Our rack power strips end in a 16 A IEC 60309 plug, but the UPS units that feed them have only C19 outlets.
We need a short adapter cord with a lidded IEC 60309 coupler at one end and a C20 plug at the other.

1. Volume: 20,000 cords a year. Cost aim: 9 euros ex works.
2. Rating: 230 V, 16 A, continuous, with earth.
3. Coupler face: IEC 60309-2, 2P+E, earth at 6 h. Pins are 5, 5 and 7 mm on a 17.5 mm circle at 120 degrees and reach up to 38 mm behind the mouth. Some plugs have insulating collars round the live pins, up to 11 mm across and 3.5 mm high. The back of our plug's locking lug stands 42 mm in front of the mouth, opposite the key. The coupler must hold it.
4. Plug face: IEC 60320 C20. Recess 29 x 21 x 20 mm; blades 6 x 2 mm, live ones 13 mm apart, earth 8 mm off their line.
5. Free cord: 500 mm, plus or minus 10, of H05VV-F 3G1.5.
6. Earth connects first at both ends, by 2.5 mm of travel or more.
7. With the lid open, a 12 mm test finger must not reach live metal in the coupler.
8. The coupler is splash-proof to IP44, shut or mated. Its lid shuts by itself in any position and lifts with under 6 N.
9. Our electricians must be able to replace the cord at the coupler with hand tools. By its standard this cord measures 7.4 to 9.4 mm across.
10. The cord stands a pull of 80 N at either end.
11. Both ends separate by hand, the coupler with 150 N at most.
12. Coupler with lid shut: 155 mm long at most. Plug: within 37 x 28 mm and 75 mm long, because outlets sit side by side. Whole cord: under 280 g, as it may hang from the outlet.

## Design

**1. What the brief loads**

Sixteen amps run day and night, so the contacts must keep their pressure for years. The cord makes most of the heat: 2 x 0.6 m x 13.3 milliohm/m x 16² = 4.1 W. The mechanical cases are 150 N along the coupler's axis and 80 N on the cord.

**2. One end opens, the other does not**

The coupler must be rewirable, so it gets screw terminals and a gland. The same gland on the plug fails on size: its nut is 37 mm across flats and the plug may be 28 mm high. A split plug shell with a saddle clamp could fit, but adds parts for a repair nobody asks for. The plug is moulded onto the cord.

**3. A coupler that splits across, not along**

Two half shells would put a long seam beside the terminals. Instead, the front housing carries the mouth, hinge and a threaded spigot, and the rear housing screws over the spigot. The one round joint takes a 31.5 x 1.5 mm O-ring, squeezed from 1.5 to 1.2 mm.

Both housings are PA6 V0. Aluminium in the same walls, roughly 54 cm³, would add about 80 g and pass the 280 g limit. It would also need its own earth bond.

Loosening the gland nut could unscrew the rear housing too. A snap-in lock therefore stands in saw teeth on the spigot, 8 degrees apart.

**4. Earth first, fingers out**

The pins may all reach equally deep, so the lead comes from the sleeves. The earth sleeve begins 10 mm behind the mouth and the live ones 19.5 mm, a lead of 9.5 mm. In the plug the earth blade's tip lies 2 mm inside and the live tips 5 mm, a lead of 3 mm.

The live sleeves lie 18 mm behind the carrier's face, down 6 mm holes. The cups for the plug's collars are 3.8 mm deep and 11.7 mm across at the top, so a 12 mm finger gets only its rounded tip into them and stops at the holes.

**5. Contacts that do not relax**

A slit brass sleeve alone loses grip when warm. Each sleeve is cut into four fingers, and a band of stainless spring strip, 0.25 x 8 mm, presses them on the pin. A live sleeve's weakest section, at the band's groove, is about 11 mm²: 16 / 11 = 1.5 A/mm².

Stamped sleeves would cost less each but need a progressive die. At 60,000 sleeves a year we turn them from C360 bar, with one live sleeve used twice.

A collar on each sleeve is trapped between the carrier and the carrier back. If one collar took the full 150 N, it would bear on about 15 mm²: 10 MPa, which PA6 carries.

**6. A lid that shuts in any position**

A weighted lid works only one way up, and a cap on a strap does not shut itself. We use a torsion spring on the hinge pin: 1.4 mm wire, 11 coils, 10.4 mm mean diameter, 1.65 N mm a degree.

- Shut, with 58 degrees of preload: 96 N mm.
- At the 128 degree stop: 186 x 1.65 = 307 N mm. At the tab's edge, 70.5 mm from the pin, that is 4.4 N.
- Wire stress there: 32 x 307 / (3.14 x 1.4³) x 1.11 = 1,270 MPa.

Half the coils with the same closing torque would reach 518 N mm and about 2,140 MPa, so the long coil stays.

The lid's hook stands behind the plug's lug. Its tip then lies 11 mm nearer the coupler's axis than the pin does, so a straight pull tends to open the lid. The spring, with 210 N mm there, and friction on the lug must hold it. The spring alone holds 210 / 11 = 19 N; a hard pull needs a friction coefficient of about 11 / 57 = 0.19.

The lid has no gasket. It rests on the mouth ring, its rim overlaps the ring by 1.2 mm, and a groove inside can catch drops.

**7. Gripping 7.4 to 9.4 mm of cord**

A saddle clamp holds but does not seal. A bought gland does both, but brings a second body. We mould the gland's thread on the rear housing's neck. The nut's cone bends eight PA6 jaws onto the sheath and squeezes an EPDM seal inside them. The jaws are moulded open to 10.4 mm and close to 6.8 mm on an 8 mm cord. A pull wedges them tighter into the cone.

Without bend relief the cord would flex at the nut's edge, and where strands break the rest run hot. A slotted tail like the plug's, 19.5 mm long, would take the coupler from 138 to 157.5 mm, over the limit. The nut therefore ends in a stiff 15 mm tail that opens like a trumpet: 138 + 15 = 153 mm. Its inside curves outward at a radius of 14.1 mm, 1.5 times the thickest cord, through 74 degrees to a rounded lip. It is to be flexed on the thinnest and thickest cords.

**8. A plug without hollows**

Each blade is a brass tube pressed flat, whose round end is the crimp barrel, so there is no joint between blade and crimp. The flat takes 6 x 2 = 12 mm² of brass. A 4.2 mm tube round the crimp's 2.2 mm bore has 10.1 mm², and the flat would need 19% more. Ours is 4.5 mm across and has 12.1 mm². That takes 0.15 mm from the premould round the crimps, and the pressing must be proved. The blades press into a PBT-GF30 V0 shroud, which stays stiff under hot PVC. A hard PVC premould fills the space round the crimps, so the overmould's pressure meets a solid body. It runs through four windows in the shroud: 80 N / (4 x 5 x 2.5 mm²) = 1.6 MPa in shear.

**Making, at 20,000 a year**

- Housings, lock, lid, carrier, carrier back, cage, nut, shroud: injection moulded with draft. The inside threads of rear housing and nut are only 0.75 mm deep, so they strip off plain cores. The cost aim rules out unscrewing cores. Two slides form the neck of the nut's tail.
- Gland seal: compression moulded.
- Sleeves: turned, slit, drilled, tapped, nickel plated.
- Blades: C260 tube, pressed, bevelled, nickel plated.
- Hinge pin: cold headed from 304. Lid spring: wound. Sleeve bands: stamped and formed.
- Premould and overmould: PVC injected round the wired shroud.
- Bought: cord, O-ring, two 2.9 x 13 tapping screws, three M3 x 6 screws, three ferrules.

**Assembly**

1. Cut the cord with 573 mm of sheath: 500 free, 48 in the coupler and its tail, 25 in the plug. Crimp on the blades.
2. Press the blades into the shroud from behind; premould, then overmould.
3. Clip the bands on the sleeves, stand these in the carrier back and add the carrier.
4. Screw this insert into the front housing.
5. Hold lid and spring between the ears and press in the pin.
6. Fit the O-ring. Slide nut, cage, seal and rear housing over the cord.
7. Crimp the ferrules and tighten the terminals, leaving the earth core slack so that it tears out last.
8. Screw the rear housing home, snap in the lock, tighten the gland.
9. Test polarity, earth continuity and insulation.

**Check against the brief**

1. Cost: not costed; parts, moulds and labour must be priced against the 9 euros. Stripped threads, turned sleeves and shared live parts serve it.
2. 16 A: the thinnest contact section, 11 mm² of brass, conducts like about 2.9 mm² of copper, nearly twice the core's; temperature rise to be tested.
3. Coupler face: sized to the standard, 44.6 mm at the mouth; to be gauged. Hold on the lug: not shown, and to be tested; unless friction proves enough, hook or hinge must move so that a pull shuts the lid.
4. C20 face: 29 x 21 mm at the recess floor, about 0.4 mm wider at the mouth from draft; to be gauged. Blades: sized to 6 x 2 mm, for which the tube has the section, 12.1 mm² for 12; the pressing is to be proved.
5. Free cord: 500 mm nominal; the tolerance is to be checked at cutting.
6. Earth lead: met, 9.5 and 3 mm.
7. Finger: met.
8. IP44: to be tested shut and mated, and the missing gasket is the risk; if water enters, one must be added. Lid force: met by calculation, 4.4 N. Shutting in any position: met by calculation, as the lid's weight, about 0.1 N at 40 mm, takes 4 of the spring's 96 N mm.
9. New cord: met in part. Used jaws keep about half their bend and reopen to some 8.6 mm. A 9.4 mm cord must spread them by (9.4 - 8.6) / 2 = 0.4 mm a side, which is easy by hand on fingers that the nut bent by 1.8 mm. Grip and seal at both ends of the range, with used jaws too: to be tested.
10. 80 N pull: to be tested.
11. Separation by hand: no tool needed; force to be tested.
12. Size and mass: met by calculation. Coupler 153 mm, plug 33 x 25 x 67 mm. The parts weigh 207 g and 0.6 m of cord, at about 100 g a metre, 60 g: 267 g. The limit leaves room for a cord of up to 122 g a metre, more than an 8 mm one should weigh; the chosen cord is to be weighed.

Open before release:

- The lid spring works close to its estimated limit of 1,330 MPa. Wire strength and fatigue are to be worked out; if they fall short, it needs less preload or a longer coil.
- Friction alone holds the C20 plug, even with the cord hanging from it. Its hold in the buyer's outlets is to be measured, and the buyer asked whether a latch is needed.

design.py (build123d, millimetres) builds the pieces and their assembly, and ends with product, the parts list, where each made piece names the folder of its shop programs. Its other words: bodies: what moves as one, the first standing still; joins: how the copies of a body hold; joints: a tree, each at 0 in the pose drawn; holds_by: the pair that keeps a setting, or hand, or load; lifted: off the floor for this move; stops: copies that meet at the end of a range; springs: their two ends; cables: drawn only; order: each copy with the way it comes from, and how far; show: about six seconds of the product at work; comes_out: pulls right out; bends: pressed aside as the other moves; yearly: how many are made in a year; spec: the ratings, loads, sizes and flows of such a product; lead: screwed in along its way; tools: tool points with their payload. Part 1 of 2:

FILE: design.py
"""Adapter cord, 16 A 230 V: IEC 60309 coupler with a sprung lid, 0.5 m of cord, moulded C20 plug."""
import math

from build123d import *


DRAFT = 0.6
SLOPE = math.tan(math.radians(DRAFT))
WALL = 1.6
UP = (Align.CENTER, Align.CENTER, Align.MIN)

# Coarse moulded threads of housing and gland, with flanks of 30 degrees
PITCH, TURNS, THREAD_DEPTH, THREAD_PLAY = 3, 3, 0.75, 0.15
RIB_TIP, GROOVE_TIP = 0.9, 1.25
FLANK_SHIFT = 0.24  # tightened, a groove bears on the front flank of its rib

# Coupler: z runs back from the mouth, the keyway lies at +x and the hinge at -x.
# Mating face to IEC 60309-2, 16 A, 2P+E, earth at 6 h
BORE_R, BORE_DEPTH = 22.15, 38
LAND_R, LAND_L = 22.3, 3  # at the mouth, a land brings the drafted bore back within the standard's 44.3 +0.4
KEYWAY_X, KEYWAY_R = 22, 3.3
CARRIER_R, CARRIER_FACE = 18, 1.5
CONTACT_CIRCLE = 8.75
LINE_PIN, EARTH_PIN, PIN_REACH = 5, 7, 38  # the mating pins end at PIN_REACH at most
LINE_START, EARTH_START = 19.5, 10  # where the sleeves begin
CUP_R, CUP_DEPTH = 5.8, 3.8  # at the line and neutral holes, for the insulating collars of a plug's pins
POLES = [(0, EARTH_PIN, EARTH_START), (120, LINE_PIN, LINE_START), (240, LINE_PIN, LINE_START)]

# Front housing
MOUTH_R, BODY_R, BODY_END = 24.8, 24.5, 41
FLANGE_R, FLANGE_FRONT, FLANGE_BACK = 30, 1.5, 4.2
COLLAR_R, COLLAR_BACK = 26.3, 8.5
KEY_RIB_R = 5.4
DIMPLE_W, DIMPLE_L, DIMPLE_X, DIMPLE_Z = 4.5, 2, 27.5, 6.5  # in the collar, over the keyway
SPIGOT_D, SPIGOT_BORE_R, SPIGOT_END, SPIGOT_THREAD = 36, 14.6, 59, 42.6
O_RING_D, O_RING_CORD, O_RING_Z, O_RING_GROOVE = 31.5, 1.5, 57, 2.1  # behind the lock, squeezed by a fifth
SEAL_BORE_R = 17  # smaller than the thread's crests, so that the O-ring passes them and the lock's window untouched
TOOTH, TOOTH_TIP, TOOTH_ROOT, TOOTH_W, TEETH = 8, 17.2, 16.5, 4.6, range(-7, 3)  # ratchet under the lock, 8 degrees a tooth
SCREW_CIRCLE, SCREW_ANGLES = 14.7, (-55, 180)
SCREW_D, SCREW_L, SCREW_SEAT = 2.9, 13, 33.2
BOSS_R, BOSS_END, PILOT_D = 3, 47.8, 2.3

# Hinge and lid
PIN_X, PIN_Z, PIN_D = -38, 15, 5
PIN_HEAD_D, PIN_HEAD_H = 6.5, 1.2
EAR_IN, EAR_OUT, EAR_R = 12.2, 15.4, 4.5
EAR_HOLE, KNUCKLE_HOLE, KNURL_D = 5.1, 5.25, 5.2
EAR_KNEE, EAR_FOOT, EAR_ARC = (-27, 37), (-18, 39), (145, 240)
NOTCH_X = -26.5  # the flange is cut back for the lid's arm
ARM_HALF, CHEEK_IN, KNUCKLE_R, ARM_ANGLE, WEB_START = 11.9, 9.1, 4.7, 78, 3
ARM_L, WEB_END = 16, 18.5
ARM_ROOT = [(17.5, -15), (22.7, -13), (21, -5), (17, -2)]  # along and across the arm, whose cheeks run on as ribs behind the rim
LID_R, LID_RIM, LID_BACK, LID_WALL = 28.2, 1.2, -5, 2
DISC_R, DISC_FACE = 19.5, -1.5
TAB_X, TAB_R, TAB_T = 23, 9.5, 3.4
HOOK_X, HOOK_L, HOOK_W, HOOK_H, HOOK_RAMP = 19, 5.5, 3.6, 5, 3  # stands behind the lug of an IEC 60309 plug; shut, it lies in the keyway
HEEL_L = 10  # meets the stop bar
LID_POSE, LID_STOP = 122, 128  # degrees from shut
WIRE, COIL_R, COIL_PITCH, COILS = 1.4, 5.2, 1.45, 11  # 1.65 N mm a degree: 210 N mm with the hook behind a plug's lug
LEG_FIXED, LEG_LID, PRELOAD = 12, 14, 58
SEAT = 5  # from the pin to the faces that the spring's legs lie on
BAR_FRONT, BAR_L, BAR_T = PIN_Z + 6, 6, 3.5  # stop bar between the ears

# Rear housing, with its front face at z = 0 and its lock at +x
GRIP_R0, GRIP_R1, GRIP_L, GRIP_WALL = 20.5, 19, 62, 2.5
BEAD_R, BEAD_L = 20.5, 4.5
NECK_D, NECK_BORE_R, NECK_END, GLAND_SEAT, NECK_THREAD, NECK_START = 32, 13.3, 80, 72, 69.5, 90
ENTRY_R = 6.5
LOCK_ANGLE, LOCK_Z, LOCK_SIZE = -47, 10, 7
LOCK_CAP, LOCK_LEG, LOCK_BARB, LOCK_CATCH, LOCK_POST = 0.7, 0.6, 0.45, 17.3, 3.8
PRY_W, PRY_L, PRY_FLOOR = 3.2, 1, 19
PANEL_ARC, PANEL_R = 75, 19.8

# Gland
CORD_D, CORE_D = 8, 2.8  # H05VV-F 3G1.5
EARTH_BOW = (2, 12, 82)  # the earth core lies slack in the grip, so that it tears out last
NUT_Z, NUT_AF, NUT_HEX, NUT_L, THROAT_R = 111, 37, 12, 22, 5.2
BELL_L, BELL_R, BELL_BEND = 15, 17, 14.1  # the nut's tail, which bends the thickest cord at 1.5 times its diameter
NUT_THREAD_L, NUT_BORE_L, KEY_W, KEY_L = 11.5, 15, 3, 3
CONE_SLOPE, FINGER_TIP = 0.75, (11, 15.5)  # the nut's cone, and where the fingers meet it
FINGERS, FINGER_SLIT, CAGE_RING, JAW_Z = 8, 1, 4.5, 14.5
CLOSING, BITE, BARBS, BARB_H = 1.8, 0.6, 3, 0.2  # the jaws close from a bore of 10.4 to 6.8 on this cord
PAWLS, PAWL_W, PAWL_H, PAWL_L = 4, 0.9, 0.5, 2.4  # ramped ridges on the cone that catch between the fingers
SEAL_LIP, SQUEEZE = 7, 0.9

SLEEVE_WALL, SLEEVE_END, PIN_PLAY, SLIT_W, SLIT_END = 1, 66, 0.1, 0.6, 36.5
STOP_Z, STOP_L, STOP_H, STOP_FLAT = 37.1, 1.5, 1, 0.3  # the collar that lies between carrier and carrier back
BORE_END, DRILL_PAST = PIN_REACH + 2, 0.6
BAND_Z, BAND_W, BAND_T, BAND_ARC, BAND_LAND = 1.5, 8, 0.25, 300, 0.4
LINE_FREE, EARTH_FREE = 24, 32  # degrees that a band is formed tighter
MOUTH_CHAMFER, LIP_DROP, LIP_RAMP = 0.3, 0.13, 0.6
WIRE_HOLE, WIRE_DEPTH = 3.4, 9  # pillar terminal for 1 to 2.5 mm2
TERMINAL_Z, TERMINAL_D, TERMINAL_L, TERMINAL_WALL, HEAD_ROOM = 62, 3, 6, 2.8, 6.2
FERRULE_D, FERRULE_L, FLARE_D, FLARE_L, CLAMPED = 2, 7, 2.5, 0.6, 1.05
BACK_T, WELL_R, TUBE_WALL, TOWER_WALL, PILOT_L = 2, 3.3, 1.7, 2.1, 1.5
CUP_WALL, CUP_TIE_R = 1.2, 4.5

# Plug: z runs back from the mouth, the earth blade lies at +y.
# Mating face to IEC 60320 C20
RECESS_W, RECESS_H, RECESS_DEPTH = 29, 21, 20
BLADE_W, BLADE_T, BLADE_SPAN, BLADE_RISE = 6, 2, 13, 8
LINE_TIP, EARTH_TIP = 5, 2
BLADES = [(0, BLADE_RISE / 2), (BLADE_SPAN / 2, -BLADE_RISE / 2), (-BLADE_SPAN / 2, -BLADE_RISE / 2)]
SHROUD_W, SHROUD_H, SHROUD_L, SHROUD_R = 33, 25, 22, 3
BRIDGE_BACK, SOCKET_W, SOCKET_H, SOCKET_END = 23.5, 24.6, 17.6, 28
RIDGE_W, RIDGE_H, RIDGE_L = 10, 1.2, 2
WINDOW_X, WINDOW_W, DIVIDER_W = 5.5, 5, 17
BARREL_D, BARREL_BORE, BARREL_Z, BLADE_END, BLADE_PRESS = 4.5, 2.2, 28.5, 34.5, 0.05  # the tube has the flat's section
TIP_BEVEL, TIP_ANGLE = 0.5, 20
SHEATH_END, CORE_SPREAD = 42, 2.3
POT_ROWS = [(SOCKET_END, 21.6, 21.2, 14.8), (BLADE_END, 21.6, 15, 14.4), (39, 15, 10, 12.6),
            (43, 13, 9, 12)]  # z, width, width on top, height: 1.6 or more under the grip's skin
POT_COLLAR = [(7.2, SHEATH_END), (7.2, 45), (5.5, 47.5)]  # r, z
GRIP_ROWS = [(22, 32.2, 22.6), (25, 32, 22.5), (28, 31.3, 22.3), (31, 29.4, 21.6), (34, 26.4, 20), (37, 23, 18.6), (40, 22.2, 18.8),
             (43, 24.4, 21), (45.5, 23.4, 20)]
GRIP_BACK = (47.5, 13, 13)
THUMB_Z, THUMB_FLOOR, THUMB_R, THUMB_W = 35.5, 8.8, 10, 15
TAIL_R0, TAIL_R1, TAIL_START, TAIL_END = 8.7, 7.8, 43.5, 67
TAIL_SLOTS, SLOT_W, SLOT_CORE = (55, 59, 63), 1.5, 5.4


def polar(r, angle):
    return r * math.cos(math.radians(angle)), r * math.sin(math.radians(angle))


def cone(r):
    """Height of the nut's cone above the gland's seat, at radius r."""
    return FINGER_TIP[1] + CONE_SLOPE * (FINGER_TIP[0] - r)


# Sizes that follow from those above
HINGE = Plane((PIN_X, 0, PIN_Z), x_dir=(1, 0, 0), z_dir=(0, 1, 0))  # the lid opens anticlockwise in it
SCREWS = [polar(SCREW_CIRCLE, angle) for angle in SCREW_ANGLES]
SPRING_TURN = 360 * COILS + ARM_ANGLE + LID_POSE - 90
SPRING_L = COIL_PITCH * SPRING_TURN / 360
SEATS_MIDDLE = SPRING_TURN % 360 / 2  # the coil is loose on the pin, and its legs push it away from both seats
COIL_SHIFT = (COIL_R + WIRE / 2 - SEAT) / math.cos(math.radians(SEATS_MIDDLE))
SPRING_START = Vector(COIL_R, -LEG_FIXED, -SPRING_L / 2)
SPRING_END = Vector(*polar(COIL_R, SPRING_TURN), SPRING_L / 2) + Vector(*polar(LEG_LID, SPRING_TURN + 90))
BEAD_END, THREAD_END = GRIP_L + BEAD_L, SPIGOT_THREAD - BODY_END + TURNS * PITCH + 1
SPIGOT_R = SPIGOT_D / 2 - THREAD_DEPTH
GRIP_MINOR, O_RING_FLOOR = SPIGOT_R + THREAD_PLAY, SEAL_BORE_R - 0.8 * O_RING_CORD
LOCK_END = LOCK_Z + LOCK_SIZE / 2 + LOCK_BARB + 0.2
GRIP_BORE = [(GRIP_MINOR + SLOPE * LOCK_END, 0), (GRIP_MINOR, LOCK_END), (SEAL_BORE_R + 0.02, LOCK_END + 0.9),
             (GRIP_R1 - GRIP_WALL - 0.2, BEAD_END - GRIP_WALL - 0.5), (NECK_BORE_R, BEAD_END - GRIP_WALL),
             (NECK_BORE_R - 0.5, GLAND_SEAT - GRIP_WALL), (ENTRY_R + 0.5, GLAND_SEAT - GRIP_WALL), (ENTRY_R, GLAND_SEAT)]
CAGE_R, BITE_R, JAW_END = NECK_BORE_R - 0.15, CORD_D / 2 - BITE, cone(6.5)
CAGE_BORE = [(CAGE_R - WALL, 0), (CAGE_R - WALL - 0.05, CAGE_RING), (CAGE_R - WALL - 0.15 - CLOSING, JAW_Z)]
NUT_SEAT = BODY_END + GLAND_SEAT - NUT_Z
TERMINAL_FACE = LINE_PIN / 2 + SLEEVE_WALL  # from a sleeve's axis to the brass under its screw's head
WIRE_X = TERMINAL_FACE - TERMINAL_WALL - WIRE_HOLE / 2  # and to the middle of its wire hole
TERMINAL_X = CLAMPED - WIRE_HOLE / 2 + TERMINAL_L  # from the wire hole's axis to the screw's head
BLADE_PLACES = [Pos(x, y) * Rot(90, 0, 0) for x, y in BLADES]
CORE_STARTS = [polar(CORE_SPREAD, 90 - angle) for angle, _, _ in POLES]


def revolved(*points, rounds=()):
    """A solid about z from (r, z) corners; rounds lists (corner number, radius)."""
    with BuildPart() as part:
        with BuildSketch(Plane.XZ) as profile:
            Polygon(*points, align=None)
            for corner, radius in rounds:
                fillet(profile.vertices().sort_by_distance(points[corner])[0], radius)
        revolve(axis=Axis.Z)
    return part.part


def drafted(r, z0, z1, at=(0, 0), edge=0):
    """A round of radius r at z0 that narrows by the draft toward z1, where its edge may be rounded."""
    return Pos(*at) * Rot(0, 0, 90) * revolved((0, z0), (r, z0), (r - SLOPE * abs(z1 - z0), z1), (0, z1), rounds=[(2, edge)] if edge else [])


def helix(tip_r, tip, z, angle, turns):
    """Turns of a right-hand thread whose tip, tip wide, starts at tip_r, z and angle."""
    deep = THREAD_DEPTH + 0.3
    root = tip / 2 + deep * math.tan(math.radians(30))
    with BuildPart() as turn:
        with BuildLine():
            Helix(PITCH, PITCH, tip_r)
        with BuildSketch(Plane.XZ):
            Polygon((tip_r - deep, -root), (tip_r + 0.02, -tip / 2), (tip_r - 0.02, tip / 2), (tip_r - deep, root), align=None)
        sweep(is_frenet=True)
    return [Pos(0, 0, z + k * PITCH) * Rot(0, 0, angle) * turn.part for k in range(turns)]


# Under 5% of its diameter deep, so that it strips off the core, as the mould has no unscrewing core
def threaded(blank, d, z, angle, length):
    """The inside thread for the rib that starts at z and angle."""
    r, first = d / 2 + THREAD_PLAY, (z + FLANK_SHIFT + 1.5) % PITCH - 1.5 - PITCH
    with BuildPart() as part:
        add(blank)
        for turn in helix(r, GROOVE_TIP, first, angle, math.ceil((length + 1 - first) / PITCH)):
            add(turn.split(Plane.XY.offset(length + 1), Keep.BOTTOM), mode=Mode.SUBTRACT)
    return part.part


def ratchet(play=0):
    """Saw teeth about the lock, which lies at +x. Their steep sides stand against unscrewing."""
    teeth = [point for k in TEETH for point in (polar(TOOTH_TIP + play, TOOTH * (k + 0.5)), polar(TOOTH_ROOT + play, TOOTH * (k + 1.45)))]
    with BuildPart() as part:
        with BuildSketch(Plane.XY.offset(LOCK_Z)):
            Polygon((0, 0), *teeth, align=None)
        extrude(amount=TOOTH_W / 2, both=True)
    return part.part


# A blind pocket in the spigot. The lock finds teeth wherever the shoulder seats, from 24 degrees early to 40 late
def lock_pocket():
    x = polar(TOOTH_TIP, LOCK_ANGLE + TOOTH * (TEETH.start + 0.6))[0]
    y = polar(TOOTH_ROOT, LOCK_ANGLE + TOOTH * (TEETH.stop + 1.6))[1]
    with BuildPart() as pocket:
        with Locations((x, y, BODY_END + LOCK_Z)):
            Box(SPIGOT_D, SPIGOT_D, 2 * (LOCK_END - LOCK_Z), align=(Align.MIN, Align.MAX, Align.CENTER))
        Cylinder(TOOTH_ROOT - 0.05, SPIGOT_END, align=UP, mode=Mode.SUBTRACT)
        add(Pos(0, 0, BODY_END) * Rot(0, 0, LOCK_ANGLE) * ratchet(), mode=Mode.SUBTRACT)
    return pocket.part


def make_front_housing():
    nose_r, groove = SEAL_BORE_R - THREAD_PLAY, (O_RING_Z - O_RING_GROOVE / 2, O_RING_Z + O_RING_GROOVE / 2)
    with BuildPart() as housing:
        with BuildSketch(Plane.XZ):  # hinge ears
            with BuildLine():
                nose = CenterArc((PIN_X, PIN_Z), EAR_R, EAR_ARC[0], EAR_ARC[1] - EAR_ARC[0])
                Polyline(nose @ 1, (NOTCH_X + 1, FLANGE_FRONT + 1), (EAR_FOOT[0], FLANGE_FRONT + 1), EAR_FOOT, EAR_KNEE, nose @ 0)
            make_face()
        extrude(amount=EAR_OUT + 1, both=True)
        with BuildSketch():  # two of them, drafted and at their full thickness beside the pin
            with Locations((PIN_X, (EAR_IN + EAR_OUT) / 2), (PIN_X, -(EAR_IN + EAR_OUT) / 2)):
                Rectangle(50, EAR_OUT - EAR_IN + 2 * PIN_Z * SLOPE)
        extrude(amount=BODY_END, taper=DRAFT, mode=Mode.INTERSECT)
        with Locations((PIN_X + SEAT + BAR_T / 2, 0, BAR_FRONT)):  # stops the lid and seats the spring
            Box(BAR_T, 2 * EAR_IN + 1, BAR_L, align=UP)
        add(revolved((0, 0), (MOUTH_R, 0), (MOUTH_R + 0.2, FLANGE_FRONT), (FLANGE_R - 0.1, FLANGE_FRONT), (FLANGE_R, FLANGE_BACK),
                     (COLLAR_R + 0.2, FLANGE_BACK), (COLLAR_R, COLLAR_BACK - 1), (BODY_R + 0.4, COLLAR_BACK), (BODY_R, BODY_END),
                     (SPIGOT_R, BODY_END), (SPIGOT_R, BODY_END + LOCK_END - 1), (nose_r, BODY_END + LOCK_END - 0.5), (nose_r, groove[0]),
                     (O_RING_FLOOR, groove[0]), (O_RING_FLOOR, groove[1]), (nose_r, groove[1]), (nose_r, SPIGOT_END - 0.3),
                     (nose_r - 0.3, SPIGOT_END), (0, SPIGOT_END), rounds=[(1, 0.5), (3, 1), (8, 2)]))
        with BuildSketch(Plane.XY.offset(FLANGE_FRONT)):
            with Locations((NOTCH_X - 2.5, 0)):
                Rectangle(5, 2 * EAR_IN - 0.4)
        extrude(amount=FLANGE_BACK - FLANGE_FRONT, mode=Mode.SUBTRACT)
        with Locations((KEYWAY_X, 0)):  # rib over the keyway
            add(revolved((0, 0), (KEY_RIB_R + 0.3, 0), (KEY_RIB_R + 0.5, FLANGE_FRONT + 1), (KEY_RIB_R + 1.6, FLANGE_FRONT + 1),
                         (KEY_RIB_R + 1.4, COLLAR_BACK), (KEY_RIB_R + 0.4, COLLAR_BACK + 1), (KEY_RIB_R, BODY_END - 1.5),
                         (KEY_RIB_R - 1, BODY_END - 0.5), (0, BODY_END - 0.5)))
        with Locations((DIMPLE_X + 2.5, 0, DIMPLE_Z)):
            Box(5, DIMPLE_W, DIMPLE_L, mode=Mode.SUBTRACT)
        with Locations(Rot(0, 0, 90)):  # mouth and keyway
            add(revolved((0, 0), (LAND_R + 0.02, 0), (LAND_R - 0.02, LAND_L), (BORE_R + SLOPE * (BORE_DEPTH - LAND_L - 1), LAND_L + 1),
                         (BORE_R, BORE_DEPTH), (0, BORE_DEPTH), rounds=[(4, 0.6)]), mode=Mode.SUBTRACT)
        add(drafted(KEYWAY_R + SLOPE * BORE_DEPTH, 0, BORE_DEPTH, (KEYWAY_X, 0)), mode=Mode.SUBTRACT)
        with BuildPart(mode=Mode.SUBTRACT):  # the spigot's bore leaves two screw bosses
            add(drafted(SPIGOT_BORE_R + SLOPE * (SPIGOT_END - BORE_DEPTH), SPIGOT_END, BORE_DEPTH))
            add([drafted(BOSS_R, BORE_DEPTH, BOSS_END, screw) for screw in SCREWS], mode=Mode.SUBTRACT)
        add([drafted(PILOT_D / 2, BORE_DEPTH, BOSS_END - 1, screw) for screw in SCREWS], mode=Mode.SUBTRACT)
        add(helix(SPIGOT_D / 2, RIB_TIP, SPIGOT_THREAD, 0, TURNS))
        add(lock_pocket(), mode=Mode.SUBTRACT)
        with Locations(HINGE):
            Cylinder(EAR_HOLE / 2, 2 * EAR_OUT + 2, mode=Mode.SUBTRACT)
    return housing.part


def spring_slot():
    """The room between the lid's knuckles and behind its web."""
    with BuildPart() as slot:
        with BuildSketch(HINGE), Locations(Rot(0, 0, ARM_ANGLE)):
            Polygon((-8, -8), (WEB_START, -8), (WEB_START, -SEAT), (WEB_END, -SEAT), (WEB_END + 3, -19), (28, -19), (28, 12), (-8, 12),
                    align=None)
        extrude(amount=CHEEK_IN + 1, both=True)
        with BuildSketch(Plane.XY.offset(LID_BACK)), Locations((PIN_X, 0)):
            Rectangle(40, 2 * CHEEK_IN + 0.5)
        extrude(amount=30, taper=DRAFT, mode=Mode.INTERSECT)
    return slot.part

def make_lid():
    """Drawn shut, about the middle of the mouth."""
    floor, cheek = LID_BACK + LID_WALL, SEAT + LID_WALL
    with BuildPart() as lid:
        with BuildSketch(HINGE):  # arm, along x of the turned sketch
            with Locations(Rot(0, 0, ARM_ANGLE)):
                Circle(KNUCKLE_R)
                Polygon((0, -KNUCKLE_R), (2, -cheek), (ARM_L, -cheek), *ARM_ROOT, (1.5, KNUCKLE_R - 0.3), align=None)
            with Locations(Rot(0, 0, -LID_STOP)):  # heel
                Polygon((0, 0), (0.3 - KNUCKLE_R, -1), (0.5, -HEEL_L), (SEAT, -HEEL_L), (SEAT, 0), align=None)
        extrude(amount=ARM_HALF + 1, both=True)
        with BuildSketch(Plane.XY.offset(LID_BACK)):
            with Locations((PIN_X, 0)):
                Rectangle(40, 2 * ARM_HALF - 2 * SLOPE * LID_BACK)
        extrude(amount=30, taper=DRAFT, mode=Mode.INTERSECT)
        add(spring_slot(), mode=Mode.SUBTRACT)
        top = LID_RIM - 0.2  # of the lifting tab, which also covers the keyway
        add(Pos(TAB_X, 0) * revolved((0, top - TAB_T), (TAB_R - 0.2, top - TAB_T), (TAB_R, top), (0, top), rounds=[(1, 1.5), (2, 0.6)]))
        with Locations((0, 0, floor - 0.3)):
            Cylinder(MOUTH_R + 1.1, -2 * LID_BACK, align=UP, mode=Mode.SUBTRACT)
        add(revolved((0, DISC_FACE - LID_WALL), (DISC_R - 2.5, DISC_FACE - LID_WALL), (DISC_R - 1, LID_BACK), (BORE_R + 1.5, LID_BACK),
                     (LID_R - 0.2, -1.5), (LID_R, LID_RIM), (MOUTH_R + 1, LID_RIM), (MOUTH_R + 0.3, 0), (BORE_R + 0.6, 0), (BORE_R - 0.4, floor),
                     (DISC_R + 0.4, floor), (DISC_R, DISC_FACE), (0, DISC_FACE), rounds=[(3, 2), (4, 3), (5, 0.8), (11, 0.8)]))
        with BuildSketch(), Locations((KEYWAY_X, 0)):
            Circle(KEY_RIB_R + 0.7)
        extrude(amount=2 * LID_RIM, taper=-5, mode=Mode.SUBTRACT)
        with BuildPart() as hook:
            with BuildSketch(Plane.XY.offset(floor - 0.2)), Locations((HOOK_X + HOOK_L / 2, 0)):
                Rectangle(HOOK_L, HOOK_W)
            extrude(amount=HOOK_H - floor + 0.2, taper=DRAFT)
            chamfer(hook.edges().group_by(Axis.Z)[-1].sort_by(Axis.X)[-1], HOOK_RAMP)
        with Locations(HINGE):
            Cylinder(KNUCKLE_HOLE / 2, 2 * ARM_HALF + 2, mode=Mode.SUBTRACT)
    return lid.part


# The shank slips through both ears; only the knurl under the head bites, and is drawn plain
def make_hinge_pin():
    end, r, knurl = 2 * EAR_OUT, PIN_D / 2, EAR_OUT - EAR_IN
    return revolved((0, -PIN_HEAD_H), (PIN_HEAD_D / 2, -PIN_HEAD_H), (PIN_HEAD_D / 2, 0), (KNURL_D / 2, 0), (KNURL_D / 2, knurl - 0.4), (r, knurl),
                    (r, end - 1.5), (r - 0.7, end), (0, end), rounds=[(1, 0.8)])


def make_lid_spring():
    with BuildPart() as spring:
        with BuildLine():
            coil = Helix(COIL_PITCH, SPRING_L, COIL_R, center=(0, 0, -SPRING_L / 2))
        with BuildSketch(Plane(coil @ 0, z_dir=coil % 0)):
            Circle(WIRE / 2)
        sweep(is_frenet=True)
        for end, angle, length in ((0, -90, LEG_FIXED), (1, SPRING_TURN + 90, LEG_LID)):
            extrude(spring.faces().filter_by(GeomType.PLANE).sort_by_distance(coil @ end)[0], length, dir=polar(1, angle))
    return spring.part


def make_rear_housing():
    root = NECK_D / 2 - THREAD_DEPTH
    with BuildPart() as housing:
        add(revolved((GRIP_R0, 0), (GRIP_R1, GRIP_L), (BEAD_R, GRIP_L + 1), (BEAD_R, BEAD_END - 0.3), (root, BEAD_END),
                     (root, NECK_END - 0.4), (root - 0.4, NECK_END), (NECK_BORE_R + 0.1, NECK_END), (NECK_BORE_R, GLAND_SEAT),
                     *reversed(GRIP_BORE), rounds=[(2, 1), (3, 1.2)]))
        add(helix(NECK_D / 2, RIB_TIP, NECK_THREAD, NECK_START, TURNS))
        with Locations((NECK_BORE_R - 0.5, 0, GLAND_SEAT)):  # keys the cage
            Box(2, KEY_W, KEY_L - 0.3, align=UP)
        with BuildSketch(Plane.XZ.rotated((0, 0, -PANEL_ARC))):  # sunk panel beside the lock
            Polygon((PANEL_R, LOCK_Z - LOCK_SIZE / 2 + 0.5), (GRIP_R0 + 1, LOCK_Z - LOCK_SIZE / 2 - 1),
                    (GRIP_R0 + 1, LOCK_Z + LOCK_SIZE / 2 + 1), (PANEL_R, LOCK_Z + LOCK_SIZE / 2 - 0.5), align=None)
        revolve(axis=Axis.Z, revolution_arc=PANEL_ARC, mode=Mode.SUBTRACT)
        with BuildSketch(Plane.YZ.offset(TOOTH_ROOT)), Locations((0, LOCK_Z)):
            Rectangle(LOCK_SIZE + 0.15, LOCK_SIZE + 0.15)
        extrude(amount=2 * GRIP_WALL, taper=-2, mode=Mode.SUBTRACT)
        with BuildSketch(Plane.YZ.offset(PRY_FLOOR)), Locations((0, LOCK_Z)):  # a screwdriver frees the lock's leg here
            Rectangle(PRY_W, LOCK_SIZE / 2 + PRY_L, align=(Align.CENTER, Align.MIN))
        extrude(amount=2, taper=-5, mode=Mode.SUBTRACT)
    return threaded(housing.part, SPIGOT_D, SPIGOT_THREAD - BODY_END, -LOCK_ANGLE, THREAD_END)


def make_housing_lock():
    """About the grip's axis. Its toothed post stands in the ratchet, and two barbed legs catch under the grip's wall."""
    top, edge, toe = GRIP_R0 - 0.25, LOCK_SIZE / 2, TOOTH_ROOT + 0.05
    half = [(top, edge), (LOCK_CATCH, edge), (LOCK_CATCH, edge + LOCK_BARB), (LOCK_CATCH - 0.1, edge + LOCK_BARB), (toe, edge),
            (toe, edge - LOCK_LEG), (top - LOCK_CAP, edge - LOCK_LEG), (top - LOCK_CAP, LOCK_POST / 2), (TOOTH_ROOT, LOCK_POST / 2)]
    with BuildPart() as lock:
        add(revolved(*[(r, LOCK_Z + z) for r, z in half], *[(r, LOCK_Z - z) for r, z in reversed(half)]))
        with BuildSketch(Plane.YZ.offset(top)), Locations((0, LOCK_Z)):
            Rectangle(LOCK_SIZE + 0.1, 2 * LOCK_SIZE)
        extrude(amount=-2 * GRIP_WALL, taper=1, mode=Mode.INTERSECT)
        add(ratchet(0.05), mode=Mode.SUBTRACT)
    return lock.part


def make_o_ring():
    return Torus((O_RING_D + O_RING_CORD) / 2, O_RING_CORD / 2)


def tube(angle, pin, play=0):
    """Of the carrier, round a sleeve's nose. Its end stands in the carrier back and stops the sleeve's collar."""
    return drafted(pin / 2 + SLEEVE_WALL + TUBE_WALL + play, CARRIER_FACE + 2, STOP_Z - 0.1, polar(CONTACT_CIRCLE, angle))


def make_carrier():
    back, face, cup_floor = BORE_DEPTH - BACK_T, CARRIER_FACE + 2, CARRIER_FACE + CUP_DEPTH
    front_r = CARRIER_R - SLOPE * (back - CARRIER_FACE)
    with BuildPart() as carrier:
        add(revolved((0, CARRIER_FACE), (front_r, CARRIER_FACE), (CARRIER_R, back), (0, back), rounds=[(1, 0.8)]))
        with BuildPart(mode=Mode.SUBTRACT):  # cored from behind
            add(drafted(CARRIER_R - WALL, back, face, edge=0.5))
            for screw in SCREWS:
                add(drafted(WELL_R + 1.4, face, back, screw), mode=Mode.SUBTRACT)
            for angle, _, _ in POLES[1:]:  # a boss behind each cup, tied to the rim
                for r, out in ((CUP_R + CUP_WALL, CONTACT_CIRCLE), (CUP_TIE_R, CARRIER_R - CUP_TIE_R)):
                    add(drafted(r, face, cup_floor + WALL, polar(out, angle)), mode=Mode.SUBTRACT)
        for angle, pin, start in POLES:  # pin holes with a lead-in, and the room for the fingers
            r, room, nose = pin / 2 + 0.5, pin / 2 + SLEEVE_WALL + 0.1, start - 0.5
            mouth = cup_floor if pin == LINE_PIN else CARRIER_FACE
            hole = revolved((0, mouth), (r + 0.9, mouth), (r + SLOPE * (start - face), mouth + 1), (r, nose), (room, nose),
                            (room + SLOPE * (STOP_Z - nose), STOP_Z), (0, STOP_Z))
            add(tube(angle, pin))
            add(Pos(*polar(CONTACT_CIRCLE, angle)) * hole, mode=Mode.SUBTRACT)
        for angle, _, _ in POLES[1:]:  # cups
            add(drafted(CUP_R + SLOPE * CUP_DEPTH, CARRIER_FACE, cup_floor, polar(CONTACT_CIRCLE, angle)), mode=Mode.SUBTRACT)
        with BuildSketch(Plane.XY.offset(SCREW_SEAT)):  # screw wells, open to the rim
            for angle in SCREW_ANGLES:
                with Locations(polar(SCREW_CIRCLE + 3, angle)):
                    SlotCenterToCenter(6, 2 * WELL_R - 0.4, rotation=angle)
        extrude(amount=CARRIER_FACE - SCREW_SEAT, taper=-DRAFT, mode=Mode.SUBTRACT)
        for screw in SCREWS:
            add(drafted(SCREW_D / 2 + 0.2, SCREW_SEAT, back, screw), mode=Mode.SUBTRACT)
    return carrier.part


def collar(pin, play=0):
    """Of a sleeve. Its flat keeps the terminal facing outward."""
    r = pin / 2 + SLEEVE_WALL + play
    with BuildPart() as part:
        with BuildSketch(Plane.XY.offset(STOP_Z - play)):
            Circle(r + STOP_H)
            split(bisect_by=Plane.YZ.offset(r + STOP_FLAT), keep=Keep.BOTTOM)
        extrude(amount=STOP_L + 2 * play)
    return part.part


def sleeve_room(angle, pin):
    tail = drafted(pin / 2 + SLEEVE_WALL + 0.05 + SLOPE * (SLEEVE_END - STOP_Z), STOP_Z, SLEEVE_END)
    return Rot(0, 0, angle) * Pos(CONTACT_CIRCLE, 0) * (tail + collar(pin, 0.1))


# A plate with three towers that hold the terminals apart
def make_carrier_back():
    front, pilot = BORE_DEPTH - BACK_T, SPIGOT_BORE_R - 0.1
    with BuildPart() as back:
        with Locations((0, 0, BORE_DEPTH)):  # a ring centres it in the spigot, and the bosses there key it
            Cylinder(pilot, PILOT_L, align=UP)
            Cylinder(pilot - 1.2, PILOT_L, align=UP, mode=Mode.SUBTRACT)
            with Locations(*SCREWS):
                Cylinder(BOSS_R + 0.1, PILOT_L, align=UP, mode=Mode.SUBTRACT)
        add([drafted(pin / 2 + SLEEVE_WALL + TOWER_WALL, BORE_DEPTH, SLEEVE_END, polar(CONTACT_CIRCLE, angle)) for angle, pin, _ in POLES])
        add(drafted(pilot - 0.01, BORE_DEPTH, SLEEVE_END), mode=Mode.INTERSECT)
        add(drafted(CARRIER_R, front, BORE_DEPTH))
        for angle, pin, _ in POLES:
            add([sleeve_room(angle, pin), tube(angle, pin, 0.1)], mode=Mode.SUBTRACT)
            with BuildSketch(Plane.XY.offset(TERMINAL_Z - HEAD_ROOM / 2)):  # the screw's head passes right down to the brass
                with Locations(polar(CONTACT_CIRCLE + 5, angle)):
                    Rectangle(10, HEAD_ROOM, rotation=angle)
            extrude(amount=WIRE_DEPTH, taper=-DRAFT, mode=Mode.SUBTRACT)
        with Locations(*[(*screw, BORE_DEPTH) for screw in SCREWS]):
            Cylinder(SCREW_D / 2 + 0.2, 2 * BACK_T, mode=Mode.SUBTRACT)
    return back.part


# Four fingers that a spring band closes on the pin, and a screw terminal
def sleeve(pin, start):
    r, length = pin / 2 + SLEEVE_WALL, SLEEVE_END - start
    bore, depth = (pin + PIN_PLAY) / 2, BORE_END - start
    point = depth + DRILL_PAST + (bore - 0.1) / math.tan(math.radians(70))
    with BuildPart() as part:
        add(Pos(0, 0, -start) * collar(pin))
        Cylinder(r, length, align=UP, mode=Mode.SUBTRACT)
        add(revolved((bore + MOUTH_CHAMFER, 0), (r - BAND_T, 0), (r - LIP_DROP, LIP_RAMP), (r - LIP_DROP, BAND_Z - 0.1),
                     (r - BAND_T, BAND_Z - 0.1), (r - BAND_T, BAND_Z + BAND_W + 0.1), (r, BAND_Z + BAND_W + 0.1), (r, length), (0, length),
                     (0, point), (bore - 0.1, depth + DRILL_PAST), (bore - 0.1, depth), (bore, depth), (bore, MOUTH_CHAMFER)))
        with PolarLocations(0, 2, angular_range=180):
            Box(2 * r + 1, SLIT_W, SLIT_END - start, align=UP, mode=Mode.SUBTRACT)
        if pin == EARTH_PIN:  # a flat sinks the screw, so that the rear housing turns clear of its head
            with Locations((TERMINAL_FACE, 0, TERMINAL_Z - HEAD_ROOM / 2 - start)):
                Box(r, 2 * r, WIRE_DEPTH, align=(Align.MIN, Align.CENTER, Align.MIN), mode=Mode.SUBTRACT)
        with Locations((WIRE_X, 0, length - WIRE_DEPTH)):
            Cylinder(WIRE_HOLE / 2, WIRE_DEPTH, align=UP, mode=Mode.SUBTRACT)
        with Locations(Plane.YZ.offset(WIRE_X)), Locations((0, TERMINAL_Z - start)):  # the screw runs out into the wider wire hole
            Cylinder(TERMINAL_D / 2, 2 * r, align=UP, mode=Mode.SUBTRACT)
    return part.part


def make_line_sleeve():
    return sleeve(LINE_PIN, LINE_START)


def make_earth_sleeve():
    return sleeve(EARTH_PIN, EARTH_START)


# A C of spring strip, formed tighter than it sits
def band(pin):
    with BuildPart() as part:
        with BuildSketch(Plane.XZ):
            with Locations((pin / 2 + SLEEVE_WALL - BAND_T, 0)):
                Rectangle(BAND_T, BAND_W, align=Align.MIN)
        revolve(axis=Axis.Z, revolution_arc=BAND_ARC)
        for end in part.faces().sort_by(SortBy.AREA)[:2]:
            extrude(end, BAND_LAND)
    return part.part


def make_line_sleeve_spring():
    return band(LINE_PIN)


def make_earth_sleeve_spring():
    return band(EARTH_PIN)


def pan_screw(d, length):
    with BuildPart() as screw:
        add(revolved((0, -length), (d / 2 - 0.35, -length), (d / 2, 0.35 - length), (d / 2, 0), (d - 0.2, 0), (d - 0.2, 2.4), (0, 2.4),
                     rounds=[(5, 1.3)]))
        with Locations((0, 0, 1.2)), PolarLocations(0, 2, angular_range=180):
            Box(d, 0.7, 2, align=UP, mode=Mode.SUBTRACT)
    return screw.part


def make_carrier_screw():
    return pan_screw(SCREW_D, SCREW_L)


def make_terminal_screw():
    return pan_screw(TERMINAL_D, TERMINAL_L)


# With its strands, as the screw has flattened it against the wire hole's wall. It is drawn solid
def make_ferrule():
    with BuildPart() as ferrule:
        with BuildSketch():
            Circle(WIRE_HOLE / 2)
            split(bisect_by=Plane.YZ.offset(CLAMPED - WIRE_HOLE / 2), keep=Keep.BOTTOM)
        extrude(amount=FERRULE_L - FLARE_L - 1)
        with Locations(((FERRULE_D - WIRE_HOLE) / 2 + 0.05, 0, FERRULE_L)):
            add(revolved((0, -FLARE_L - 1), (FERRULE_D / 2, -FLARE_L - 1), (FERRULE_D / 2, -FLARE_L), (FLARE_D / 2, 0), (0, 0)))
    return ferrule.part


def cage(gape):
    """Eight fingers, whose solid jaws stand between the nut's cone and the cord, gape further out than when tight."""
    barb, slit = (JAW_END - JAW_Z) / BARBS, lambda out: FINGER_SLIT / 2 + out * math.sin(math.pi / FINGERS)
    barbs = [(BITE_R + k * BARB_H, JAW_Z + (n + k) * barb) for n in range(BARBS) for k in (0, 1)]
    jaw = [FINGER_TIP, (6.5, JAW_END), *reversed(barbs), CAGE_BORE[2]]
    side = [(slit(CLOSING) - 0.15, CAGE_RING), (slit(gape), JAW_Z), (slit(gape) + 0.07, JAW_END + 0.5)]
    with BuildPart() as part:
        add(revolved((CAGE_R, 0), (CAGE_R - 0.05, CAGE_RING), *[(r + gape, z) for r, z in jaw], *reversed(CAGE_BORE[:2])))
        with BuildSketch(*[Plane.XZ.rotated((0, 0, 360 * (k + 0.5) / FINGERS)) for k in range(FINGERS)]):
            Polygon(*side, *[(-w, z) for w, z in reversed(side)], align=None)
        extrude(amount=CAGE_R + 1, mode=Mode.SUBTRACT)
        with Locations((CAGE_R, 0)):
            Box(5, KEY_W + 0.3, KEY_L, align=UP, mode=Mode.SUBTRACT)
    return part.part


# Moulded open. After fitting, the nut bends the fingers in until their barbs bite the sheath, and the nylon keeps half of that bend
def make_gland_cage():
    return cage(0)


# Slips into the open cage. It is larger than its room by what the closed fingers squeeze
def make_gland_seal():
    top, lip = JAW_Z + SQUEEZE, CORD_D / 2 - 0.15
    return revolved((ENTRY_R + 0.7, 0), *CAGE_BORE[:2], (CAGE_BORE[2][0] + SQUEEZE, top), (lip, top), (lip + 0.1, top - SEAL_LIP),
                    (ENTRY_R, CAGE_RING))


def make_gland_nut():
    seat, r = NUT_SEAT, NUT_AF / 2
    with BuildPart() as nut:
        with BuildSketch():
            RegularPolygon(r + 0.1, 6, major_radius=False, rotation=15)
        extrude(amount=NUT_L, taper=DRAFT)
        add(revolved((0, 0), (r + 2.2, 0), (r + 1.8, NUT_HEX - 2), (r - 0.3, NUT_HEX + 3), (r - 2.3, NUT_L - 1), (THROAT_R + 5, NUT_L),
                     (0, NUT_L), rounds=[(4, 4)]), mode=Mode.INTERSECT)
        end = NUT_L + BELL_L  # of the tail, a stiff bell that keeps the cord from kinking
        add(revolved((THROAT_R + 3.5, NUT_L - 1.5), (THROAT_R + 1.7, end - 4.6), (BELL_R + 0.4, end - 1.5), (BELL_R, end),
                     (THROAT_R, end - 3.4), (THROAT_R, NUT_L - 1.5), rounds=[(1, BELL_BEND - 3.1), (4, BELL_BEND), (2, 0.6), (3, 0.6)]))
        tip, bore = seat + FINGER_TIP[1], NECK_D / 2 - THREAD_DEPTH + THREAD_PLAY
        add(revolved((0, 0), (bore + 0.15, 0), (bore - 0.1, NUT_BORE_L), (NECK_BORE_R + 0.5, tip - 0.5), (FINGER_TIP[0], tip),
                     (THROAT_R + 0.1, seat + cone(THROAT_R + 0.1)), (THROAT_R - 0.2, NUT_L + 1.2), (0, NUT_L + 1.2)), mode=Mode.SUBTRACT)
        with BuildPart(mode=Mode.PRIVATE) as pawl:
            start = FINGER_TIP[0] - 0.3
            with BuildSketch(Plane.YZ.offset(start)), Locations((0, seat + cone(start) - PAWL_H)):
                Polygon((0, 0), (PAWL_W, 2 * PAWL_H), (-PAWL_W, 2 * PAWL_H), align=None)
            extrude(amount=PAWL_L * math.hypot(1, CONE_SLOPE), dir=Vector(-1, 0, CONE_SLOPE).normalized())
        with PolarLocations(0, PAWLS, start_angle=180 / FINGERS):
            add(pawl.part)
    return threaded(nut.part, NECK_D, BODY_END + NECK_THREAD - NUT_Z, NECK_START, NUT_THREAD_L)

# A brass tube, pressed flat for the blade. Its round end is a closed barrel, crimped on the core before the blade goes in
# The barrel is drawn round, without the crimp's hexagon
def blade(tip):
    run = TIP_BEVEL / math.tan(math.radians(TIP_ANGLE))
    with BuildPart() as part:
        for (w, t), d, mode in (((BLADE_W, BLADE_T), BARREL_D, Mode.ADD), ((BLADE_W - BLADE_T, 0.1), BARREL_BORE, Mode.SUBTRACT)):
            with BuildSketch(Plane.XZ.offset(-BRIDGE_BACK)):
                RectangleRounded(w, t, 0.03)
            with BuildSketch(Plane.XZ.offset(-BARREL_Z)) as barrel:
                RectangleRounded(d, d, d / 2 - 0.02)
            loft(mode=mode)
            extrude(barrel.sketch, BLADE_END - BARREL_Z, dir=(0, 1, 0), mode=mode)
        with BuildSketch(Plane.XZ.offset(-BRIDGE_BACK)):
            RectangleRounded(BLADE_W, BLADE_T, 0.03)
        extrude(amount=BRIDGE_BACK - tip)
        with BuildSketch(Plane.YZ):  # lead-in
            Polygon((tip, BLADE_T / 2), (tip, BLADE_T / 2 - TIP_BEVEL), (tip + run, BLADE_T / 2), align=None)
            mirror(about=Plane.XZ)
        extrude(amount=BLADE_W, both=True, mode=Mode.SUBTRACT)
    return part.part

def make_line_blade():
    return blade(LINE_TIP)


def make_earth_blade():
    return blade(EARTH_TIP)


# The shroud's back, solid. A ridge on each narrow side keys the overmould, clear of the thumb hollows
def socket():
    with BuildPart() as part:
        with BuildSketch(Plane.XY.offset(SHROUD_L)):
            RectangleRounded(SOCKET_W, SOCKET_H, SHROUD_R)
        extrude(amount=SOCKET_END - SHROUD_L, taper=DRAFT)
        with Locations((0, 0, SOCKET_END - RIDGE_L)):
            Box(SOCKET_W + 2 * RIDGE_H, RIDGE_W, RIDGE_L, align=UP)
    return part.part


def make_shroud():
    with BuildPart() as shroud:
        with BuildSketch(Plane.XY.offset(SHROUD_L)):
            RectangleRounded(SHROUD_W, SHROUD_H, SHROUD_R)
        extrude(amount=-SHROUD_L, taper=DRAFT)
        with BuildSketch(Plane.XY.offset(RECESS_DEPTH)):
            RectangleRounded(RECESS_W, RECESS_H, SHROUD_R - 1.5)
        extrude(amount=-RECESS_DEPTH, taper=-DRAFT, mode=Mode.SUBTRACT)
        chamfer(shroud.edges().group_by(Axis.Z)[0], 0.4)
        add(socket())
        with BuildSketch(Plane.XY.offset(BRIDGE_BACK)):
            RectangleRounded(SOCKET_W - 2 * WALL, SOCKET_H - 2 * WALL, SHROUD_R - 1)
        extrude(amount=SOCKET_END - BRIDGE_BACK, taper=-DRAFT, mode=Mode.SUBTRACT)
        with Locations(*[(x, 0, BRIDGE_BACK) for x in (WINDOW_X, -WINDOW_X)]):  # the premould runs through four windows
            Box(WINDOW_W, SHROUD_H, SOCKET_END - RIDGE_L - BRIDGE_BACK, align=UP, mode=Mode.SUBTRACT)
        with BuildSketch(Plane.XY.offset(BRIDGE_BACK)):  # walls between the crimps
            Rectangle(DIVIDER_W, WALL)
            Rectangle(WALL, BLADE_RISE / 2 + 1, align=(Align.CENTER, Align.MAX))
        extrude(amount=BLADE_END - BRIDGE_BACK - 0.5, taper=DRAFT)
        with BuildSketch(Plane.XY.offset(RECESS_DEPTH)), Locations(*BLADES):  # the blades are pressed in from behind
            Rectangle(BLADE_W - BLADE_PRESS, BLADE_T - BLADE_PRESS)
        extrude(amount=BRIDGE_BACK - RECESS_DEPTH, mode=Mode.SUBTRACT)
    return shroud.part


def pot():
    """The outside of the premould."""
    with BuildPart() as part:
        for z, w, top, h in POT_ROWS:
            with BuildSketch(Plane.XY.offset(z)) as row:
                Polygon((w / 2, 0), (top / 2, h / 2), (-top / 2, h / 2), (-w / 2, 0), (0.2 - w / 2, -h / 2), (w / 2 - 0.2, -h / 2), align=None)
                fillet([v for v in row.vertices() if abs(v.Y) > 1], SHROUD_R - 1)
        loft(ruled=True)
        add([socket(), revolved((0, POT_COLLAR[0][1]), *POT_COLLAR, (0, POT_COLLAR[-1][1]))])
    return part.part


def sheath():
    return revolved((0, SHEATH_END), (CORD_D / 2, SHEATH_END), (CORD_D / 2, 2 * TAIL_END), (0, 2 * TAIL_END))


def wiring():
    """The room that the blades, the cores and the sheath take in the premould."""
    with BuildPart() as part:
        for place, end, start in zip(BLADE_PLACES, BLADES, CORE_STARTS):
            add(place * make_line_blade())
            with BuildLine():
                Spline((*end, BLADE_END), (*start, SHEATH_END), tangents=[(0, 0, 1)] * 2)
            with BuildSketch(Plane.XY.offset(BLADE_END)), Locations(end):
                Circle(CORE_D / 2)
            sweep()
        add(sheath())
    return part.part


# Hard PVC, shot solid round the crimps, the cores and the sheath's end. It backs the blades, and the overmould fuses to it
def make_premould():
    with BuildPart() as premould:
        add(pot())
        add([make_shroud(), wiring()], mode=Mode.SUBTRACT)
    return max(premould.solids(), key=lambda solid: solid.volume)


def make_overmould():
    flow = Edge.make_spline(GRIP_ROWS)
    with BuildPart() as grip:
        for rows in ([flow @ (k / 16) for k in range(17)], (GRIP_ROWS[-1], GRIP_BACK)):
            for z, w, h in rows:
                with BuildSketch(Plane.XY.offset(z)) as row:
                    Polygon((w / 2, 0), (w / 2 - 0.3, h / 2), (0.3 - w / 2, h / 2), (-w / 2, 0), (0.3 - w / 2, -h / 2),
                            (w / 2 - 0.3, -h / 2), align=None)
                    fillet([v for v in row.vertices() if abs(v.Y) > 1], SHROUD_R)
            loft()
        add(revolved((0, TAIL_START), (TAIL_R0, TAIL_START), (TAIL_R1, TAIL_END - 0.3), (0, TAIL_END), rounds=[(2, 1.5)]))
        half = THUMB_W / 2
        thumb = revolved((0, -half - 4), (THUMB_R - 4, -half - 4), (THUMB_R, 1 - half), (THUMB_R, half - 1), (THUMB_R - 4, half + 4),
                         (0, half + 4), rounds=[(2, 3), (3, 3)])
        for side in (1, -1):  # thumb hollows
            add(Pos(0, side * (THUMB_FLOOR + THUMB_R), THUMB_Z) * Rot(0, 90, 0) * thumb, mode=Mode.SUBTRACT)
        slot = [(side * (SLOT_W / 2 + 2 * SLOPE * abs(y)), y) for side in (1, -1) for y in (-side * TAIL_R0, 0, side * TAIL_R0)]
        for k, z in enumerate(TAIL_SLOTS):  # crossed slots let the tail bend
            for angle in (90 * k + 90, 90 * k + 270):
                with BuildSketch(Plane((*polar(SLOT_CORE, angle), z), x_dir=(0, 0, 1), z_dir=polar(1, angle))):
                    Polygon(*slot, align=None)
                extrude(amount=TAIL_R0, mode=Mode.SUBTRACT)
        add([pot(), sheath()], mode=Mode.SUBTRACT)
    return grip.part


REST_HEIGHT, REST_TILT, REST_ROLL = 30.25, 4.75, -2.4
COUPLER = Pos(-BELL_L, 0, REST_HEIGHT) * Rot(0, REST_TILT, 0) * Rot(REST_ROLL, 0, 0) * Location(Plane((0, 0, 0), x_dir=(0, -1, 0), z_dir=(1, 0, 0)))
PLUG = Pos(27, -69, SHROUD_H / 2) * Rot(0, 0, 5) * Location(Plane((0, 0, 0), x_dir=(0, 1, 0), z_dir=(1, 0, 0)))
PIVOT = COUPLER * Location(HINGE)
COIL = PIVOT * Pos(*polar(-COIL_SHIFT, SEATS_MIDDLE))
REAR = COUPLER * Pos(0, 0, BODY_END) * Rot(0, 0, LOCK_ANGLE)
LID = PIVOT * Rot(0, 0, LID_POSE) * Location(HINGE).inverse()
CONTACTS = [COUPLER * Rot(0, 0, angle) * Pos(CONTACT_CIRCLE, 0) for angle, _, _ in POLES]
WIRE_HOLES = [place * Pos(WIRE_X, 0) for place in CONTACTS]


def at(place, x=0, y=0, z=0):
    return list((place * Pos(x, y, z)).position)


def way(place, x=0, y=0, z=1):
    return list(Vector(at(place, x, y, z)) - place.position)


if __name__ == "__main__":
    line_sleeve, line_spring, line_blade = make_line_sleeve(), make_line_sleeve_spring(), make_line_blade()
    carrier_screw, terminal_screw, ferrule = make_carrier_screw(), make_terminal_screw(), make_ferrule()
    assembly = Compound(children=[
        COUPLER * make_front_housing(),  # Front housing-1
        REAR * make_rear_housing(),  # Rear housing-1
        REAR * make_housing_lock(),  # Housing lock-1
        COUPLER * Pos(0, 0, O_RING_Z) * make_o_ring(),  # O-ring-1
        LID * make_lid(),  # Lid-1
        PIVOT * Pos(0, 0, -EAR_OUT) * make_hinge_pin(),  # Hinge pin-1
        COIL * make_lid_spring(),  # Lid spring-1
        COUPLER * make_carrier(),  # Carrier-1
        COUPLER * make_carrier_back(),  # Carrier back-1
        *[COUPLER * Pos(*screw, SCREW_SEAT) * Rot(180, 0, 0) * carrier_screw for screw in SCREWS],  # Carrier screw
        CONTACTS[0] * Pos(0, 0, EARTH_START) * make_earth_sleeve(),  # Earth sleeve-1
        *[place * Pos(0, 0, LINE_START) * line_sleeve for place in CONTACTS[1:]],  # Line sleeve
        CONTACTS[0] * Pos(0, 0, EARTH_START + BAND_Z) * Rot(0, 0, (360 - BAND_ARC) / 2) * make_earth_sleeve_spring(),  # Earth sleeve spring-1
        *[place * Pos(0, 0, LINE_START + BAND_Z) * Rot(0, 0, (360 - BAND_ARC) / 2) * line_spring for place in CONTACTS[1:]],  # Line sleeve spring
        *[place * Pos(0, 0, SLEEVE_END + FLARE_L - FERRULE_L) * ferrule for place in WIRE_HOLES],  # Ferrule
        *[place * Pos(TERMINAL_X, 0, TERMINAL_Z) * Rot(0, 90, 0) * terminal_screw for place in WIRE_HOLES],  # Terminal screw
        REAR * Pos(0, 0, GLAND_SEAT) * make_gland_seal(),  # Gland seal-1
        REAR * Pos(0, 0, GLAND_SEAT) * make_gland_cage(),  # Gland cage-1
        REAR * Pos(0, 0, NUT_Z - BODY_END) * make_gland_nut(),  # Gland nut-1
        PLUG * make_shroud(),  # Shroud-1
        PLUG * BLADE_PLACES[0] * make_earth_blade(),  # Earth blade-1
        *[PLUG * place * line_blade for place in BLADE_PLACES[1:]],  # Line blade
        PLUG * make_premould(),  # Premould-1
        PLUG * make_overmould(),  # Overmould-1
    ])

# The cord's middle line from gland to plug, as (point, direction)
ROUTE = [(at(COUPLER, z=NUT_Z + NUT_L + BELL_L), way(COUPLER)), ((180, -13, 10), (1, -0.45, -0.2)), ((216, -35, 4), (1, -0.5, 0)),
         ((275, -36, 4), (1, 0.15, 0)), ((331, -69, 4), (0, -1, 0)), ((281, -98, 4), (-1, 0.4, 0)), ((206, -52, 4), (-1, 0.3, 0)),
         ((147, -53, 8), (-1, -0.25, 0.1)), (at(PLUG, z=TAIL_END), way(PLUG, z=-1))]
SHEATH = [["cord", at(COUPLER, z=100), way(COUPLER)], *[["cord", list(p), list(d)] for p, d in ROUTE],
          ["cord", at(PLUG, z=SHEATH_END), way(PLUG, z=-1)]]


def core(k, finish):
    """One core from its ferrule, inside the sheath, to its blade's barrel."""
    side, rise = polar(0.6 * CORE_D, -POLES[k][0])
    laid = [[body, list(Vector(p) + Vector(d[1], -d[0]).normalized() * side + Vector(0, 0, rise)), d] for body, p, d in SHEATH[:-1]]
    slack = [["cord", at(COUPLER, *EARTH_BOW), way(COUPLER)]] if k == 0 else []
    ferrule = ["cord", at(WIRE_HOLES[k], (FERRULE_D - WIRE_HOLE) / 2, 0, SLEEVE_END + FLARE_L), way(COUPLER)]
    potted = [["cord", at(PLUG, *point), way(PLUG, z=-1)] for point in ((*CORE_STARTS[k], SHEATH_END), (*BLADES[k], BLADE_END))]
    return {"d": CORE_D, "finish": finish, "through": [ferrule, *slack, *laid, *potted]}


def made(name, material, finish, **more):
    return {name: {"folder": name.lower().replace(" ", "_"), "material": material, "finish": finish, **more}}


BLUE, BLACK = "#3f86c6 plastic", "#333438 plastic"
SLEEVES = ["Earth sleeve-1", "Line sleeve-1", "Line sleeve-2"]
BANDS = ["Earth sleeve spring-1", "Line sleeve spring-1", "Line sleeve spring-2"]
PINS = ["Earth blade-1", "Line blade-1", "Line blade-2"]
LIVE = SLEEVES[1:] + BANDS[1:] + PINS[1:] + ["Terminal screw-2", "Terminal screw-3", "Ferrule-2", "Ferrule-3"]
FRONT, BACK, PLUG_BACK = way(COUPLER, z=-1), way(COUPLER), way(PLUG)

product = {
    "name": "Adapter cord, IEC 60309 16 A coupler to C20 plug, 0.5 m",
    "yearly": 20000,
